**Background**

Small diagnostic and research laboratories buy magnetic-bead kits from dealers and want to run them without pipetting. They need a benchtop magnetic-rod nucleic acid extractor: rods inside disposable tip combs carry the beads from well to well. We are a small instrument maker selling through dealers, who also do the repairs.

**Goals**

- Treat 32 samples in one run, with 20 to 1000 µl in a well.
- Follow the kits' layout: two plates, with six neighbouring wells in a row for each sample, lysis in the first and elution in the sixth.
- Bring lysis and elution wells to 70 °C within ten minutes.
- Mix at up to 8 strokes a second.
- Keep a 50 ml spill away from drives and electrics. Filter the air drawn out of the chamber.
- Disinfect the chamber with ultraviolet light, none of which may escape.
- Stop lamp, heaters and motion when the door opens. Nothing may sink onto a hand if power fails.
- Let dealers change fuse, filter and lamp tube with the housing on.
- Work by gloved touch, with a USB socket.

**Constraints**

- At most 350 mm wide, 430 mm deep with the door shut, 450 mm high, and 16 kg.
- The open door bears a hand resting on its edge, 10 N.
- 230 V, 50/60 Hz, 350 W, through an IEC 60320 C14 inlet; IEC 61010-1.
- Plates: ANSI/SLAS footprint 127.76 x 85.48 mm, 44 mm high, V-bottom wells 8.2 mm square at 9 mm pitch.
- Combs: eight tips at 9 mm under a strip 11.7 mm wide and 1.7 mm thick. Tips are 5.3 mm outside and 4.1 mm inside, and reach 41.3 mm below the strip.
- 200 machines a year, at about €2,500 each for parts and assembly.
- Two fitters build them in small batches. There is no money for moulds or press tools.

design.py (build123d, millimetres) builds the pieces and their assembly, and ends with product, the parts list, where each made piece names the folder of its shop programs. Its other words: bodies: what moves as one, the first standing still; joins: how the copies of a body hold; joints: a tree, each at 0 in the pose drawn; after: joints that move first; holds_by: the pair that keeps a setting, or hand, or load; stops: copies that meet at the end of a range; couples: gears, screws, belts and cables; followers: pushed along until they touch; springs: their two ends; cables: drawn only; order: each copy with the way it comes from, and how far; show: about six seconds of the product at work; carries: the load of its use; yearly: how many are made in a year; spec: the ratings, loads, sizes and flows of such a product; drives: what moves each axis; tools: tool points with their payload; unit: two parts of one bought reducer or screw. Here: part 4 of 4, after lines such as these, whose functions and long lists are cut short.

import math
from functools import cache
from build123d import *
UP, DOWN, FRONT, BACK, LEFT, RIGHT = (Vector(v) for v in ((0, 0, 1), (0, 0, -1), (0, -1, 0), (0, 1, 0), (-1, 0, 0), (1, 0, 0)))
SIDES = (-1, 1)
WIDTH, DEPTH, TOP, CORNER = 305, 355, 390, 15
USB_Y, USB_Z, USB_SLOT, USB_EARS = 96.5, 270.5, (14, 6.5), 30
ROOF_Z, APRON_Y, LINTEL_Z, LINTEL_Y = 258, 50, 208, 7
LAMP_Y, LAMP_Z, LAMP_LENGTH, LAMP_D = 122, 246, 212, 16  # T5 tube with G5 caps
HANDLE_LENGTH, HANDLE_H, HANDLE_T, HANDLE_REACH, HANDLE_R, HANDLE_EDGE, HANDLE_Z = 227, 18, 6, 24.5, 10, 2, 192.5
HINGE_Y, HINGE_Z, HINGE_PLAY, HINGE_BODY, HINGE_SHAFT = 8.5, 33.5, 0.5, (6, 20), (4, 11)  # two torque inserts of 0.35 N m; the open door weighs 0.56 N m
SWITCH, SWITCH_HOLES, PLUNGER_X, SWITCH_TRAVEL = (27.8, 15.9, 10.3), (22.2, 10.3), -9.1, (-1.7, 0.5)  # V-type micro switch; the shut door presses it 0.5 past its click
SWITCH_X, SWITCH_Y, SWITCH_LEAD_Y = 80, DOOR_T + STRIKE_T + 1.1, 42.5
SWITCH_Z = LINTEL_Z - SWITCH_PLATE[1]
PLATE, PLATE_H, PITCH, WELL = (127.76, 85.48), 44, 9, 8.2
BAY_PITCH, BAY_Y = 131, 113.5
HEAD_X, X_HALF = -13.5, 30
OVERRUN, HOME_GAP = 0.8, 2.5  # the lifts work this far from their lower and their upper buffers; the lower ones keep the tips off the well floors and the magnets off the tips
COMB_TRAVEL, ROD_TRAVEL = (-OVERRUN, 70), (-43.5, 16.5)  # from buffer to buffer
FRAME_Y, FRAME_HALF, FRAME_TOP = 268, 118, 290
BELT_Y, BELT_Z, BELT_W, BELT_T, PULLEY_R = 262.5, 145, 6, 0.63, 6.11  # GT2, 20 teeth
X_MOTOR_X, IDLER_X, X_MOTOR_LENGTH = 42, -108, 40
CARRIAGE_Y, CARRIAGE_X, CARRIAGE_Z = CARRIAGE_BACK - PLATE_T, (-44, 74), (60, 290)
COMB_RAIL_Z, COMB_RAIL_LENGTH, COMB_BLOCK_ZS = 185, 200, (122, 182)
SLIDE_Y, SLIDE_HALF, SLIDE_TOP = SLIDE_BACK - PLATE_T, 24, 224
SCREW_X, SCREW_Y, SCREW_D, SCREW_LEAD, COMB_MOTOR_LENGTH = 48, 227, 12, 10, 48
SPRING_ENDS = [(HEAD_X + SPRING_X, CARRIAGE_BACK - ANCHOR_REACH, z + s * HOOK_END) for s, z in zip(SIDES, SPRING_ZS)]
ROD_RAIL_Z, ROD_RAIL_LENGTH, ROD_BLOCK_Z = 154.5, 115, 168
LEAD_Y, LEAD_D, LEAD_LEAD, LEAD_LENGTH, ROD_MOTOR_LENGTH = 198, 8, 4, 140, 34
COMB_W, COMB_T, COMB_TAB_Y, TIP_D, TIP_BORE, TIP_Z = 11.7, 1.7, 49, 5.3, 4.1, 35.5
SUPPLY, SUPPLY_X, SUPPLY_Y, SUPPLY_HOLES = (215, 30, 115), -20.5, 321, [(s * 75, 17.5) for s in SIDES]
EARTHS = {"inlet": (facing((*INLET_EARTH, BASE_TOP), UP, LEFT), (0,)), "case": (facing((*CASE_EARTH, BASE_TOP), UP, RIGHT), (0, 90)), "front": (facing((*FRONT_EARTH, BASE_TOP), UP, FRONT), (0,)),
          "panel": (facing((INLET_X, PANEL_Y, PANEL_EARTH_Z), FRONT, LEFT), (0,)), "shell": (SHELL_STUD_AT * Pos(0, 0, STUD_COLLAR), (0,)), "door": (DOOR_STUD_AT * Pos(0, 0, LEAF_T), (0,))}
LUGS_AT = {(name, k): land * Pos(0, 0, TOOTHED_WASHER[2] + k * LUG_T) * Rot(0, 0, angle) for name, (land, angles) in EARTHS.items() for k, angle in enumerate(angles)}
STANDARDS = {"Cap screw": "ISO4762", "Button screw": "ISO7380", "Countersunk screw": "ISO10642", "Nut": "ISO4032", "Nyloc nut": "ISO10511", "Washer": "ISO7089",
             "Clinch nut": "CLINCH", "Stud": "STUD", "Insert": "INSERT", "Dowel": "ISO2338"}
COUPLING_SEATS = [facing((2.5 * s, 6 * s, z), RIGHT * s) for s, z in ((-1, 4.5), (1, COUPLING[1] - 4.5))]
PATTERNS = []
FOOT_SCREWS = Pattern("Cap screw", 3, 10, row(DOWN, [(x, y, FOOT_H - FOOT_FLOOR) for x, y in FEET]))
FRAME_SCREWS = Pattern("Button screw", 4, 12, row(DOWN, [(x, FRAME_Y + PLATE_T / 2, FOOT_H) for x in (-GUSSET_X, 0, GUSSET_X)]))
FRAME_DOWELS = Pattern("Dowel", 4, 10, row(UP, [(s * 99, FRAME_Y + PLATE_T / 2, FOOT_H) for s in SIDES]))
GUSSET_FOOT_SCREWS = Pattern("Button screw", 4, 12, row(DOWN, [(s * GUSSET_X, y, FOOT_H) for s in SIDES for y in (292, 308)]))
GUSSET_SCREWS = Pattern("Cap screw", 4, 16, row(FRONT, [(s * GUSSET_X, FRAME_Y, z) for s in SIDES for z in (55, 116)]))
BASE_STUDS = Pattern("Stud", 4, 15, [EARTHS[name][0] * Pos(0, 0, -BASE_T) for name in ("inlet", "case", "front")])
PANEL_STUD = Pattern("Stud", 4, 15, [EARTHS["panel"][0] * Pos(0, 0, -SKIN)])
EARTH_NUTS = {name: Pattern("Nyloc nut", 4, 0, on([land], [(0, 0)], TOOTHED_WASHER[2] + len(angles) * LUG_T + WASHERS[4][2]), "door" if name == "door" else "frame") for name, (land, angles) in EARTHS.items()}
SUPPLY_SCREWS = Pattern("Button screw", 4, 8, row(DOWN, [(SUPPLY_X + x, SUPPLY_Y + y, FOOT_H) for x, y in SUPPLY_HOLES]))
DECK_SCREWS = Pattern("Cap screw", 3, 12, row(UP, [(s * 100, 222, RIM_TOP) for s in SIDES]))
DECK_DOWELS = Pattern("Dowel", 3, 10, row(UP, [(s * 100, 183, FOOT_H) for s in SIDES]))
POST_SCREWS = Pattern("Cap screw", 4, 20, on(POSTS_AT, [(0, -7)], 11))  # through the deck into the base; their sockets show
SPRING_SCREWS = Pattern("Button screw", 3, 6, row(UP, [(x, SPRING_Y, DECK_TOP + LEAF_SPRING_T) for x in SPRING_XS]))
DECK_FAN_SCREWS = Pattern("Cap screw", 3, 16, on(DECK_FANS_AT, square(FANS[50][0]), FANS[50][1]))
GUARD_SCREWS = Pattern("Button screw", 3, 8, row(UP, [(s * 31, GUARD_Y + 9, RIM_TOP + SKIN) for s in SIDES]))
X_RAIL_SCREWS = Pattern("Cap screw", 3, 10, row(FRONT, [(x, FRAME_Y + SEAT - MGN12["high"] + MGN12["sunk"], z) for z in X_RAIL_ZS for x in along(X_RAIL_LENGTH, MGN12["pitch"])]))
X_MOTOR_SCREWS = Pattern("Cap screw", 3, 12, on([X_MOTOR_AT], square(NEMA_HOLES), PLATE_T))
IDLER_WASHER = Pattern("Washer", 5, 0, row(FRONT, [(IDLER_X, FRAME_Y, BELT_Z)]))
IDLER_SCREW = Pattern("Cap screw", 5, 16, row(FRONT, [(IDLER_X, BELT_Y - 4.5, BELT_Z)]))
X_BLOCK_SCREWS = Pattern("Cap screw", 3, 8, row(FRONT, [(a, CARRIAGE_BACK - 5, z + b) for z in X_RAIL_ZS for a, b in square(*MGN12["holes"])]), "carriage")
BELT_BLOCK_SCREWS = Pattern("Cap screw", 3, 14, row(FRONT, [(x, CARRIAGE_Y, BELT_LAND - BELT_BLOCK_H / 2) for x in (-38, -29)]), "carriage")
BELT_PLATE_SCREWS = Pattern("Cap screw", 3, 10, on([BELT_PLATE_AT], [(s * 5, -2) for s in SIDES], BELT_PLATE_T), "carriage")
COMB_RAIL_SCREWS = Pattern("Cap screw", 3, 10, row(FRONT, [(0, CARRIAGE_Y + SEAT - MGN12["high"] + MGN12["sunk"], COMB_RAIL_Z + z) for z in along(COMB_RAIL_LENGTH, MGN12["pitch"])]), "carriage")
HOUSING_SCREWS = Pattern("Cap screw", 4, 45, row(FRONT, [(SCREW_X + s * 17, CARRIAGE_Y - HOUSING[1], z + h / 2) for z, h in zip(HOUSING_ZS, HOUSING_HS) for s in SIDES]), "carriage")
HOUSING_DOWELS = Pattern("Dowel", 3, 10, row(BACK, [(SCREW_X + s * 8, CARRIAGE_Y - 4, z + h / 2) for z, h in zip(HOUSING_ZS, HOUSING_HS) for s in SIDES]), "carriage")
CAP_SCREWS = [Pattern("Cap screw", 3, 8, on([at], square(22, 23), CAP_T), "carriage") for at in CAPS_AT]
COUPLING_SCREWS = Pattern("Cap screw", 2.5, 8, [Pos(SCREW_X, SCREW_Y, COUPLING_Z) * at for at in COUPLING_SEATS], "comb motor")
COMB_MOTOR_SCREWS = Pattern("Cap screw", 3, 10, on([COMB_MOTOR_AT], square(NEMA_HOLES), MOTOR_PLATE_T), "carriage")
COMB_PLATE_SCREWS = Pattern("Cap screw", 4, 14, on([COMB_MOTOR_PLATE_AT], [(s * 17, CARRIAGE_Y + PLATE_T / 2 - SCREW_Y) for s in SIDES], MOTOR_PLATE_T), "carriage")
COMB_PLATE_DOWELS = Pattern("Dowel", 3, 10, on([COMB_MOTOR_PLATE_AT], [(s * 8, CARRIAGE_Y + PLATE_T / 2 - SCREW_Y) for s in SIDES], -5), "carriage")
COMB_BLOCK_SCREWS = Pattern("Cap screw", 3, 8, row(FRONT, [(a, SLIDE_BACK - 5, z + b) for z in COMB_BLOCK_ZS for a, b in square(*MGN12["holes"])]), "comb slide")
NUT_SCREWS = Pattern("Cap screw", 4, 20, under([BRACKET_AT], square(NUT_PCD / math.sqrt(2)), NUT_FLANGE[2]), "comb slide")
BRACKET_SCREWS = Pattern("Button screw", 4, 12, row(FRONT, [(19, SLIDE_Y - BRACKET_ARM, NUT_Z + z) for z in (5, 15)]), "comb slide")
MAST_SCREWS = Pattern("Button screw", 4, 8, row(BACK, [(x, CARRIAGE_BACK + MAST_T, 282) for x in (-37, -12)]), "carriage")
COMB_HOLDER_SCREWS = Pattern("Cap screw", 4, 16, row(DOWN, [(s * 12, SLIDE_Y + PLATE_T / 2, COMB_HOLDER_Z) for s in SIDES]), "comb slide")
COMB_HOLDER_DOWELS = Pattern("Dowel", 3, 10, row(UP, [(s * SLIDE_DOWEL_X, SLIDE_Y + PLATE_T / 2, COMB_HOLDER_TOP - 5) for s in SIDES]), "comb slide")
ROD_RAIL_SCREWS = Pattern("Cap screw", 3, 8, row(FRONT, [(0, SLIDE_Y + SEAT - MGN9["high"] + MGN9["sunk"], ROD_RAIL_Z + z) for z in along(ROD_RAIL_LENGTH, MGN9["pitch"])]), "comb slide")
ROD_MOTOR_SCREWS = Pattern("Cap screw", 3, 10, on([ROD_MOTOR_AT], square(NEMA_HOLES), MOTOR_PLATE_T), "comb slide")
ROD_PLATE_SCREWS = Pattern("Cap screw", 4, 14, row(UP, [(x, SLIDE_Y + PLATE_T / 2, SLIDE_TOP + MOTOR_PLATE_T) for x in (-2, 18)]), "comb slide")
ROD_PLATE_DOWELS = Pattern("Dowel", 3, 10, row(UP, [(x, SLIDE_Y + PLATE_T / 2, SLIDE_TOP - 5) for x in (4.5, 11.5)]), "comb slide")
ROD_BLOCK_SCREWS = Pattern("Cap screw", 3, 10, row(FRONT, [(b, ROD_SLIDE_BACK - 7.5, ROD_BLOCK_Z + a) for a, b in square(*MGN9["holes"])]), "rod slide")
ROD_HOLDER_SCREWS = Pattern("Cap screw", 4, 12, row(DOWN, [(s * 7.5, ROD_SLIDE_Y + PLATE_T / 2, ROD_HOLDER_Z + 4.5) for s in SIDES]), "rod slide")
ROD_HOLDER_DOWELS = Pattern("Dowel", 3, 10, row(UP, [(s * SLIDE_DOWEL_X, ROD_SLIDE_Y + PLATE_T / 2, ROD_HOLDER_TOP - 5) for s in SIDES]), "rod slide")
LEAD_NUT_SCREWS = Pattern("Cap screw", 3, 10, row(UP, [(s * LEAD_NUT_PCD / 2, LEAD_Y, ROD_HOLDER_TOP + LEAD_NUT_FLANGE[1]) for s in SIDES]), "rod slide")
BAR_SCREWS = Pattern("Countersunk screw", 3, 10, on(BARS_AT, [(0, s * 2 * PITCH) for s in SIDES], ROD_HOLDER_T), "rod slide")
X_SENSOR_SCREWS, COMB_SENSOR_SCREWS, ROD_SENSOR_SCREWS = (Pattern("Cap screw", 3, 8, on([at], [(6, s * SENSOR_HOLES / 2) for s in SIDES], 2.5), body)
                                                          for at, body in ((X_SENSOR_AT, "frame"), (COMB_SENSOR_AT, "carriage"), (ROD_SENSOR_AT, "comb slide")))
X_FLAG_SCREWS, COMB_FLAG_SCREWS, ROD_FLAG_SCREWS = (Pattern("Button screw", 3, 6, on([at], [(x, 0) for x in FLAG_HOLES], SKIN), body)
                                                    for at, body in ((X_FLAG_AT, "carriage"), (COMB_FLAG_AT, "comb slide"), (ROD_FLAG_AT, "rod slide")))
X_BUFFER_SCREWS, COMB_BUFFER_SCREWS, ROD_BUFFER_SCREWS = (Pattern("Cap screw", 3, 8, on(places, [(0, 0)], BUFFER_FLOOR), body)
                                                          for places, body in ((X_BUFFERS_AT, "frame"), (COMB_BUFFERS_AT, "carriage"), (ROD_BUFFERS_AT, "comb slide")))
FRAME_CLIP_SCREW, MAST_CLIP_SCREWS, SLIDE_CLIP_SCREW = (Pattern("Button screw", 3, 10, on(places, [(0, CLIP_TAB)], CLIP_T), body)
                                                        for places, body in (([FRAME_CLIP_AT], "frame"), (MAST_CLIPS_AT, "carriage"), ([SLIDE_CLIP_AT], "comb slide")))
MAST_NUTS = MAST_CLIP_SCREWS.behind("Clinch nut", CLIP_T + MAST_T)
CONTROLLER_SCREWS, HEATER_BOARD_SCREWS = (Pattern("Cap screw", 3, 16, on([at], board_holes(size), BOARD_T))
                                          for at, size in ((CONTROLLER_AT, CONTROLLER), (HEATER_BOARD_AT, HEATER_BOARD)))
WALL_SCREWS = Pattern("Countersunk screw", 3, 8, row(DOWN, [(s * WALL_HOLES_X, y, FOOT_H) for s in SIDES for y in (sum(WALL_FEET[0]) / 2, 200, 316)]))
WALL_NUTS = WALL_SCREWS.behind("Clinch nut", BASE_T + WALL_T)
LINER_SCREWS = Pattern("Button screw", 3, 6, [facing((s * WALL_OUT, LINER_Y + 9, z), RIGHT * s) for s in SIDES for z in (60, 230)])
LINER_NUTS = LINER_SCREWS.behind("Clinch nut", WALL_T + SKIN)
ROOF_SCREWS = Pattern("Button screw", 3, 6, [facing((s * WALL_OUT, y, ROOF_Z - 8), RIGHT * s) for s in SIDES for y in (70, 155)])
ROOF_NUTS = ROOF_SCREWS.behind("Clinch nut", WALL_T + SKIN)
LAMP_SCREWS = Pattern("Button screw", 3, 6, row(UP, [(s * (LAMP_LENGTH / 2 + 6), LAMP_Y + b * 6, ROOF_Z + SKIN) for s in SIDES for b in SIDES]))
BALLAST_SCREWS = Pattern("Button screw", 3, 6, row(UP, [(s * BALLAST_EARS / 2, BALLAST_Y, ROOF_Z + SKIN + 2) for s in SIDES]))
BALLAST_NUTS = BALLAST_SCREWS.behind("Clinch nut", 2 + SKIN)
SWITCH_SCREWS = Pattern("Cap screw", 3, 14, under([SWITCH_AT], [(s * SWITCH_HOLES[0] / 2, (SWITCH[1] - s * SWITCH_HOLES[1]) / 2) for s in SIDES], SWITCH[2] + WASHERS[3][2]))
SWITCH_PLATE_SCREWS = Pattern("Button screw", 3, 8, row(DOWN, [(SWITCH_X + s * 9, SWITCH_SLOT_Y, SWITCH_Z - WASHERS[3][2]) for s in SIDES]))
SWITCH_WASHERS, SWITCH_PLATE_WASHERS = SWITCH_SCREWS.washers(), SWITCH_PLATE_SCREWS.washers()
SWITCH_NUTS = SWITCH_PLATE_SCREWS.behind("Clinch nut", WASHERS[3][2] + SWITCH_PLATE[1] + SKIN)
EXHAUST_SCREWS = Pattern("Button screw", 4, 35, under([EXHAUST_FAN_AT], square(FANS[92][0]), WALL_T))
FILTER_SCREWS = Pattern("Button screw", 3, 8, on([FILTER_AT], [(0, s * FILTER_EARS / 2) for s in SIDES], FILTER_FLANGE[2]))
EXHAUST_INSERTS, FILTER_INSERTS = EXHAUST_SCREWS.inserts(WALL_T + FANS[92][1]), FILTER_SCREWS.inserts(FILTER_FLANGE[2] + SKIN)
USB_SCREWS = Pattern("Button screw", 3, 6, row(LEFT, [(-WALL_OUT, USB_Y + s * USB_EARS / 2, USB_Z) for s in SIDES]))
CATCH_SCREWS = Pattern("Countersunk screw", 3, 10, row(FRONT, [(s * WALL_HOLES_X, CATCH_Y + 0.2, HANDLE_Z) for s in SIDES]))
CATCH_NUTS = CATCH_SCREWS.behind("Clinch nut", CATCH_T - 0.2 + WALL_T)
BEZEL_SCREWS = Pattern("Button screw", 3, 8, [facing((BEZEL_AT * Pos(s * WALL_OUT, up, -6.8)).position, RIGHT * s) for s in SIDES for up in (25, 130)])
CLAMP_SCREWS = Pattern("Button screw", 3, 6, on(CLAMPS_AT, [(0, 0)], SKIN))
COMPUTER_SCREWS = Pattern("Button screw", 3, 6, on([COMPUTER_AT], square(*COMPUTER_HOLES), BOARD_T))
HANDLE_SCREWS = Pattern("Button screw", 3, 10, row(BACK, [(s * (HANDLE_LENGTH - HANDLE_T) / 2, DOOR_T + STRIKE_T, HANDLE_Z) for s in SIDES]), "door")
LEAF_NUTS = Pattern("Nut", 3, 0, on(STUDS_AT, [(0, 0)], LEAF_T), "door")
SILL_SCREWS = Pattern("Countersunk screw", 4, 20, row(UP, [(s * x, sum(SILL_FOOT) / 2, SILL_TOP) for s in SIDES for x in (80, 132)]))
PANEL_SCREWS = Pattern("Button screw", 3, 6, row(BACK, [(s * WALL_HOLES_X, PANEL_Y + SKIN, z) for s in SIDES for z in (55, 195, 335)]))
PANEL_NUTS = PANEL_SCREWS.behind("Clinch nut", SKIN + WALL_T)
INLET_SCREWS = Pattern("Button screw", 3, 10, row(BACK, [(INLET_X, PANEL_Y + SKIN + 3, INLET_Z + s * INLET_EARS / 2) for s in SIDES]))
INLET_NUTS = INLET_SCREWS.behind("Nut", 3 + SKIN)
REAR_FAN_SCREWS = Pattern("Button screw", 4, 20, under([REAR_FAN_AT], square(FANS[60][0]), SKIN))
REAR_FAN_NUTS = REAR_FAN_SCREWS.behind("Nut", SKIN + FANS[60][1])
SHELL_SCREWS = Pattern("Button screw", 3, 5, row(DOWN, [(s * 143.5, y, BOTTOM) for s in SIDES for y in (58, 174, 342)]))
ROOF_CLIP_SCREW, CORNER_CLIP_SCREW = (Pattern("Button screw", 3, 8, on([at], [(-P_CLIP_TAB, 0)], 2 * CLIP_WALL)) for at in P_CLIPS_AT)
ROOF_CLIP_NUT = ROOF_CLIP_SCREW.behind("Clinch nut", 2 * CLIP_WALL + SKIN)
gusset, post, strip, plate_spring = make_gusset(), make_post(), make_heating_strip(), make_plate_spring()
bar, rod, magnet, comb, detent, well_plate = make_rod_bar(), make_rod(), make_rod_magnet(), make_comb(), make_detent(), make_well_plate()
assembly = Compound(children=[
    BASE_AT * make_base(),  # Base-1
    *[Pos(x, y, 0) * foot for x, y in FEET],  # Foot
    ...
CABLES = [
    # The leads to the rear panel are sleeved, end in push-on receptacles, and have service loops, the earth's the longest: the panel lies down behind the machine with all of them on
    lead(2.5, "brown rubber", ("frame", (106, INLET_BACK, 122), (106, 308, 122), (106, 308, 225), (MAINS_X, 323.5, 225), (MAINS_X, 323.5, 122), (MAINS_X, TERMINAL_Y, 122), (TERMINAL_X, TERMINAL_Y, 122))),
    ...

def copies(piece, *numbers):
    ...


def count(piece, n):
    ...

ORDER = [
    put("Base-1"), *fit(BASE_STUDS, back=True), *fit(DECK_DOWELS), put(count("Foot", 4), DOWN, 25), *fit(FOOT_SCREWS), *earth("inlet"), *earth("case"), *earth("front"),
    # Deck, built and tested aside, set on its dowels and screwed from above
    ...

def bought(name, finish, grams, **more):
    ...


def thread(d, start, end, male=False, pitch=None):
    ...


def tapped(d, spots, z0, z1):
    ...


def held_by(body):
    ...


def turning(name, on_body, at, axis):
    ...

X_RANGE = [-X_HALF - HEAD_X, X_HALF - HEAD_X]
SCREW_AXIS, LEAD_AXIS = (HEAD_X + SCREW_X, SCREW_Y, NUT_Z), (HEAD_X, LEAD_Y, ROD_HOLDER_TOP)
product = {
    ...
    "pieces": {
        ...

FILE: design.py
        "Coupling": bought("clamping beam coupling 19 x 25, bores 5 and 6", "aluminium", 15,
                           threads=[thread(2.5, (at * Pos(0, 0, -2.9)).position, (at * Pos(0, 0, -9.5)).position) for at in COUPLING_SEATS]),
        "Spring anchor": bought("spring anchor post M4", "stainless steel", 5, threads=[thread(4, (0, 0, 0), (0, 0, -6), male=True)]),
        "Home sensor": bought("slotted optical sensor 5 V 15 mA", "black plastic", 3),
        "Buffer": bought("polyurethane buffer 8 x 7 on a steel bush", "black rubber", 0.6),
        "Cable clip": bought("nylon flat cable clamp 18 x 1.1, screw mount", "white plastic", 1),
        "Loop clip": bought("nylon P-clip 7, screw mount", "white plastic", 0.8),
        "Board spacer": bought("nylon spacer 6 x 3.2 x 8", "white plastic", 0.2),
        "Power supply": bought("enclosed power supply 230 V to 24 V 350 W", "aluminium", 760, threads=tapped(4, SUPPLY_HOLES, 0, 5)),
        "Mains inlet": bought("IEC C14 inlet 250 V 10 A with two-pole switch and 5 x 20 fuse T4A", "black plastic", 35),
        "Earth lug": bought("ring terminal M4", "brass", 1),
        "Toothed washer": bought("serrated lock washer DIN 6798 A 4.3", "zinc steel", 0.1),  # drawn without its teeth
        "USB socket": bought("panel USB-A socket with lead", "#8890a0 plastic", 12, threads=tapped(3, [(s * USB_EARS / 2, 0) for s in SIDES], 0, -7)),
        "UV lamp": bought("germicidal tube T5 G5 6 W", "clear", 25, material="glass"),
        "Lamp holder": bought("G5 lamp holder", "white plastic", 7, threads=tapped(3, [(6, s * 6) for s in SIDES], ROOF_Z - LAMP_Z, ROOF_Z - LAMP_Z - 6)),
        "Lamp ballast": bought("electronic ballast 24 V 8 W", "white plastic", 50),
        "Light strip": bought("self-adhesive LED strip 24 V 2 W", "white plastic", 10),
        **{p.piece: {"bought": f"{STANDARDS[p.kind]} {p.size}"} for p in PATTERNS},
    },
    "bodies": {
        "frame": ["Base-1"],
        "door": ["Door frame-1", "Window-1", "Handle-1", "Strike bar-1", *count("Hinge leaf", 2), *count("Hinge shaft", 2), *count("Door pad", 2), *count("Weld stud", 6), "Door earth stud-1",
                 f"Earth lug-{len(LUGS_AT)}", f"Toothed washer-{len(EARTHS)}", *held_by("door")],
        "index motor": ["Index rotor-1", "Pulley-1", "Set screw-1"],
        "idler": ["Idler-1"],
        "plunger": ["Switch plunger-1"],
        "carriage": ["Carriage-1", *count("Index block", 2), "Belt block-1", "Belt plate-1", "Flag-1", "Comb rail-1", "Foot bearing block-1", "Top bearing block-1", *count("Bearing cap", 2), *count("Outer ring", 3),
                     "Comb motor plate-1", "Comb stator-1", "Home sensor-2", *copies("Buffer", 3, 4), "Mast-1", "Spring anchor-2", "Balance spring-1", *copies("Cable clip", 2, 3), *held_by("carriage")],
        "comb motor": ["Comb rotor-1", "Coupling-1", "Ball screw-1", *count("Inner ring", 3), "Bearing sleeve-1", "Lock nut-1", *held_by("comb motor")],
        "comb slide": ["Comb slide-1", *count("Comb block", 2), "Ball nut-1", "Nut bracket-1", "Comb holder-1", *count("Tip comb", 4), *count("Comb detent", 4), "Flag-2", "Spring anchor-1",
                       "Rod rail-1", "Rod motor plate-1", "Rod stator-1", "Home sensor-3", *copies("Buffer", 5, 6), "Cable clip-4", *held_by("comb slide")],
        "rod motor": ["Rod rotor-1"],
        "rod slide": ["Rod slide-1", "Rod block-1", "Lead nut-1", "Rod holder-1", *count("Rod bar", 4), *count("Rod", 32), *count("Rod magnet", 32), "Flag-3", *held_by("rod slide")],
    },
    "joins": [
        # The screws of frame, idler, head and door, the set screw, the anchors and the detents go in with medium-strength threadlocker, which isn't listed
        # Dowels and torque inserts are pressed. Clinch nuts and studs are pressed until the sheet flows into their groove, the duct's inserts are pressed in hot,
        # and the bearing's ring sits on a k5 journal; these are drawn at size
        *[[name, host, "press"] for names, host in (
            (BASE_STUDS.names + DECK_DOWELS.names, "Base-1"), (PANEL_STUD.names, "Rear panel-1"), (FRAME_DOWELS.names, "Frame-1"),
            (HOUSING_DOWELS.names + COMB_PLATE_DOWELS.names, "Carriage-1"), (MAST_NUTS.names, "Mast-1"), (EXHAUST_INSERTS.names + FILTER_INSERTS.names, "Exhaust duct-1"),
            (COMB_HOLDER_DOWELS.names + ROD_PLATE_DOWELS.names, "Comb slide-1"), (ROD_HOLDER_DOWELS.names, "Rod slide-1"),
            (count("Hinge insert", 2), "Sill-1"), (["Hinge shaft-1"], "Hinge leaf-1"), (["Hinge shaft-2"], "Hinge leaf-2"), (count("Inner ring", 1), "Ball screw-1"),
            (WALL_NUTS.names[:3] + PANEL_NUTS.names[:3] + CATCH_NUTS.names[:1], "Left wall-1"), (WALL_NUTS.names[3:] + PANEL_NUTS.names[3:] + CATCH_NUTS.names[1:], "Right wall-1"),
            (LINER_NUTS.names, "Back liner-1"), (ROOF_NUTS.names + BALLAST_NUTS.names + SWITCH_NUTS.names + ROOF_CLIP_NUT.names, "Roof liner-1")) for name in names],
        *[join for n in range(1, 33) for join in ([f"Rod magnet-{n}", f"Rod-{n}", "glue"], [f"Rod-{n}", f"Rod bar-{(n + 7) // 8}", "glue"])],  # retaining compound, cured in a jig that lines the tips up
        *[[name, "Door frame-1", "weld"] for name in (*count("Weld stud", 6), "Door earth stud-1")], ["Shell earth stud-1", "Shell-1", "weld"],  # capacitor-discharge welds, which leave the face unmarked
        # Silicone adhesive for 200 C: a heat-conducting one under each strip and round its probe, a sealing one round its foot; posts and spring screws are bedded in it too. No thickness is drawn for it
        *[join for n in range(1, 9) for join in ([f"Heater-{n}", f"Heating strip-{n}", "glue"], [f"Heating strip-{n}", "Deck-1", "glue"])],
        *[[f"Well plate-{(n + 3) // 4}", f"Heating strip-{n}", "rests"] for n in range(1, 9)],
        # The pane is held by double-sided acrylic tape, the others by their own adhesive backs; no thickness is drawn for it
        ["Window-1", "Door frame-1", "glue"], ["Screen gasket-1", "Bezel-1", "glue"], ["Light strip-1", "Roof liner-1", "glue"], *[[name, "Strike bar-1", "glue"] for name in count("Door pad", 2)],
        ["Coupling-1", "Ball screw-1", "clamp"], ["Coupling-1", "Comb rotor-1", "clamp"],
    ],
    "joints": [
        {"name": "column index", "type": "slide", "on": "frame", "moves": "carriage", "at": [HEAD_X, FRAME_Y, BELT_Z], "axis": [1, 0, 0], "range": X_RANGE, "after": {"comb lift": 55}},
        {"name": "comb lift", "type": "slide", "on": "carriage", "moves": "comb slide", "at": [HEAD_X, CARRIAGE_Y, COMB_BLOCK_ZS[0]], "axis": [0, 0, 1], "range": list(COMB_TRAVEL)},
        {"name": "rod lift", "type": "slide", "on": "comb slide", "moves": "rod slide", "at": [HEAD_X, SLIDE_Y, ROD_BLOCK_Z], "axis": [0, 0, 1], "range": list(ROD_TRAVEL)},
        turning("index motor", "frame", (X_MOTOR_X, BELT_Y, BELT_Z), BACK), turning("idler", "frame", (IDLER_X, BELT_Y, BELT_Z), BACK),
        turning("comb motor", "carriage", SCREW_AXIS, UP), turning("rod motor", "comb slide", LEAD_AXIS, UP),
        {"name": "door", "type": "hinge", "on": "frame", "moves": "door", "at": [0, HINGE_Y, HINGE_Z], "axis": [1, 0, 0], "range": [0, 90],
         "holds_by": ["Hinge insert-1", "Hinge shaft-1"]},  # the two torque inserts hold it at every angle, and the magnets keep it shut
        {"name": "door switch", "type": "slide", "on": "frame", "moves": "plunger", "at": [SWITCH_X + PLUNGER_X, SWITCH_Y, SWITCH_Z - SWITCH[2] / 2], "axis": [0, 1, 0], "range": list(SWITCH_TRAVEL)},
    ],
    "followers": [{"joint": "door switch", "between": ["Switch plunger-1", "Strike bar-1"], "toward": -1}],
    "stops": [
        *[{"joint": "column index", "at": end, "between": ["Index block-1", f"Buffer-{n}"]} for n, end in zip((1, 2), X_RANGE)],
        *[{"joint": "comb lift", "at": end, "between": [f"Comb block-{n}", f"Buffer-{n + 2}"]} for n, end in enumerate(COMB_TRAVEL, 1)],
        *[{"joint": "rod lift", "at": end, "between": ["Rod block-1", f"Buffer-{n}"]} for n, end in zip((5, 6), ROD_TRAVEL)],
        {"joint": "door", "at": 0, "between": ["Door pad-1", "Door magnet-1"]}, {"joint": "door", "at": 90, "between": ["Hinge leaf-1", "Sill-1"]},
    ],
    "couples": [
        {"follows": "index motor", "drive": "column index", "ratio": 360 / 40, "between": ["Pulley-1", "Belt block-1"], "belt": "Belt-1"},  # the block is no wheel: it clamps the belt's upper run, 40 mm a turn
        {"follows": "idler", "drive": "index motor", "between": ["Idler-1", "Pulley-1"], "belt": "Belt-1"},
        {"follows": "comb motor", "drive": "comb lift", "ratio": -360 / SCREW_LEAD, "between": ["Ball screw-1", "Ball nut-1"], "unit": True},
        {"follows": "rod motor", "drive": "rod lift", "ratio": -360 / LEAD_LEAD, "between": ["Rod rotor-1", "Lead nut-1"], "unit": True},
    ],
    "drives": [
        {"joint": "column index", "by": ["Index stator-1", "Index rotor-1"], "rated": 33, "peak": 44, "speed": 50, "brake": False},
        {"joint": "comb lift", "by": ["Comb stator-1", "Comb rotor-1"], "rated": 110, "peak": 175, "speed": 150, "brake": False},
        {"joint": "rod lift", "by": ["Rod stator-1", "Rod rotor-1"], "rated": 85, "peak": 150, "speed": 50, "brake": False},
    ],
    "tools": [{"on": "Comb holder-1", "at": [HEAD_X, BAY_Y, TIP_Z], "payload_kg": 0.1}],
    "springs": [{"copy": "Balance spring-1", "from": ["comb slide", list(SPRING_ENDS[0])], "to": ["carriage", list(SPRING_ENDS[1])]}],
    # Mains 230 V, 1.7 A: inlet with switch and T4A fuse -> supply. Earth: inlet -> a stud of its own on the base, and one on the rear panel; a second on the base -> supply and shell; a third -> door.
    # Each has a toothed washer and a nyloc nut; walls and bezel are bonded at masked screw lands.
    # 24 V, 14.6 A from the supply, on two leads:
    #   heater board, 8.4 A behind a 10 A fuse and a relay: eight low-side switches and thermistor inputs -> two pairs to each heater, which has its own cut-out and thermal fuse
    #   controller, 3.5 A behind a 5 A fuse: three DRV8825 drivers (quarter steps; set to 1.5, 1.5 and 1.3 A a phase) -> index motor, and comb and rod motors by flat cables;
    #   switched outputs -> two deck fans, exhaust fan, light strip; rear fan, always on, blowing inward; door switch -> relay -> inrush resistor -> lamp ballast -> lamp holders
    # 5 V, 2 A from the controller's converter: its logic, three home sensors (two by flat cables), display computer (with the serial line) -> screen (with the video and touch lines); USB socket -> display computer
    # 5 V, 0.5 A from the heater board's converter: its logic and thermistors; a five-core link joins the two boards, with the serial line and the door's 24 V
    # There are no brakes, encoders or stop button. The door switch carries the lamp's current, feeds the coils of the lamp and heater relays, and gates the step pulses of all three drivers,
    # so an open door stops lamp, heaters and axes whatever the program does. The motors keep their holding current, and without power the spring lifts the head.
    # The controller pauses the run and homes the axes again. Door and lamp each have a plug of their own kind.
    "cables": CABLES,
    "order": ORDER,
    "show": [
        {"move": {"comb lift": COMB_TRAVEL[1] - HOME_GAP}, "seconds": 0.6}, {"move": {"door": 90}, "seconds": 0.7}, {"move": {"door": 0}, "seconds": 0.7},  # the head rises, and the plates are loaded
        {"move": {"comb lift": 0}, "seconds": 0.6},
        {"move": {"comb lift": 20}, "seconds": 0.3}, {"move": {"comb lift": 0}, "seconds": 0.3},  # mix
        {"move": {"rod lift": ROD_TRAVEL[0] + OVERRUN}, "seconds": 0.9},  # collect the beads
        {"move": {"comb lift": 65}, "seconds": 0.7}, {"move": {"column index": 4 * PITCH}, "seconds": 0.8}, {"move": {"comb lift": 0}, "seconds": 0.7},  # carry them to the elution wells
        {"move": {"rod lift": 0}, "seconds": 0.9},  # release them
    ],
    "carries": [{"on": count("Heating strip", 8), "newtons": 5}],
    "spec": {"size": [WIDTH, DEPTH + HANDLE_REACH + 5.5, TOP], "grams": 14000, "volts": 230, "watts": 350, "hot": {name: 120 for name in count("Heater", 8)}},
}
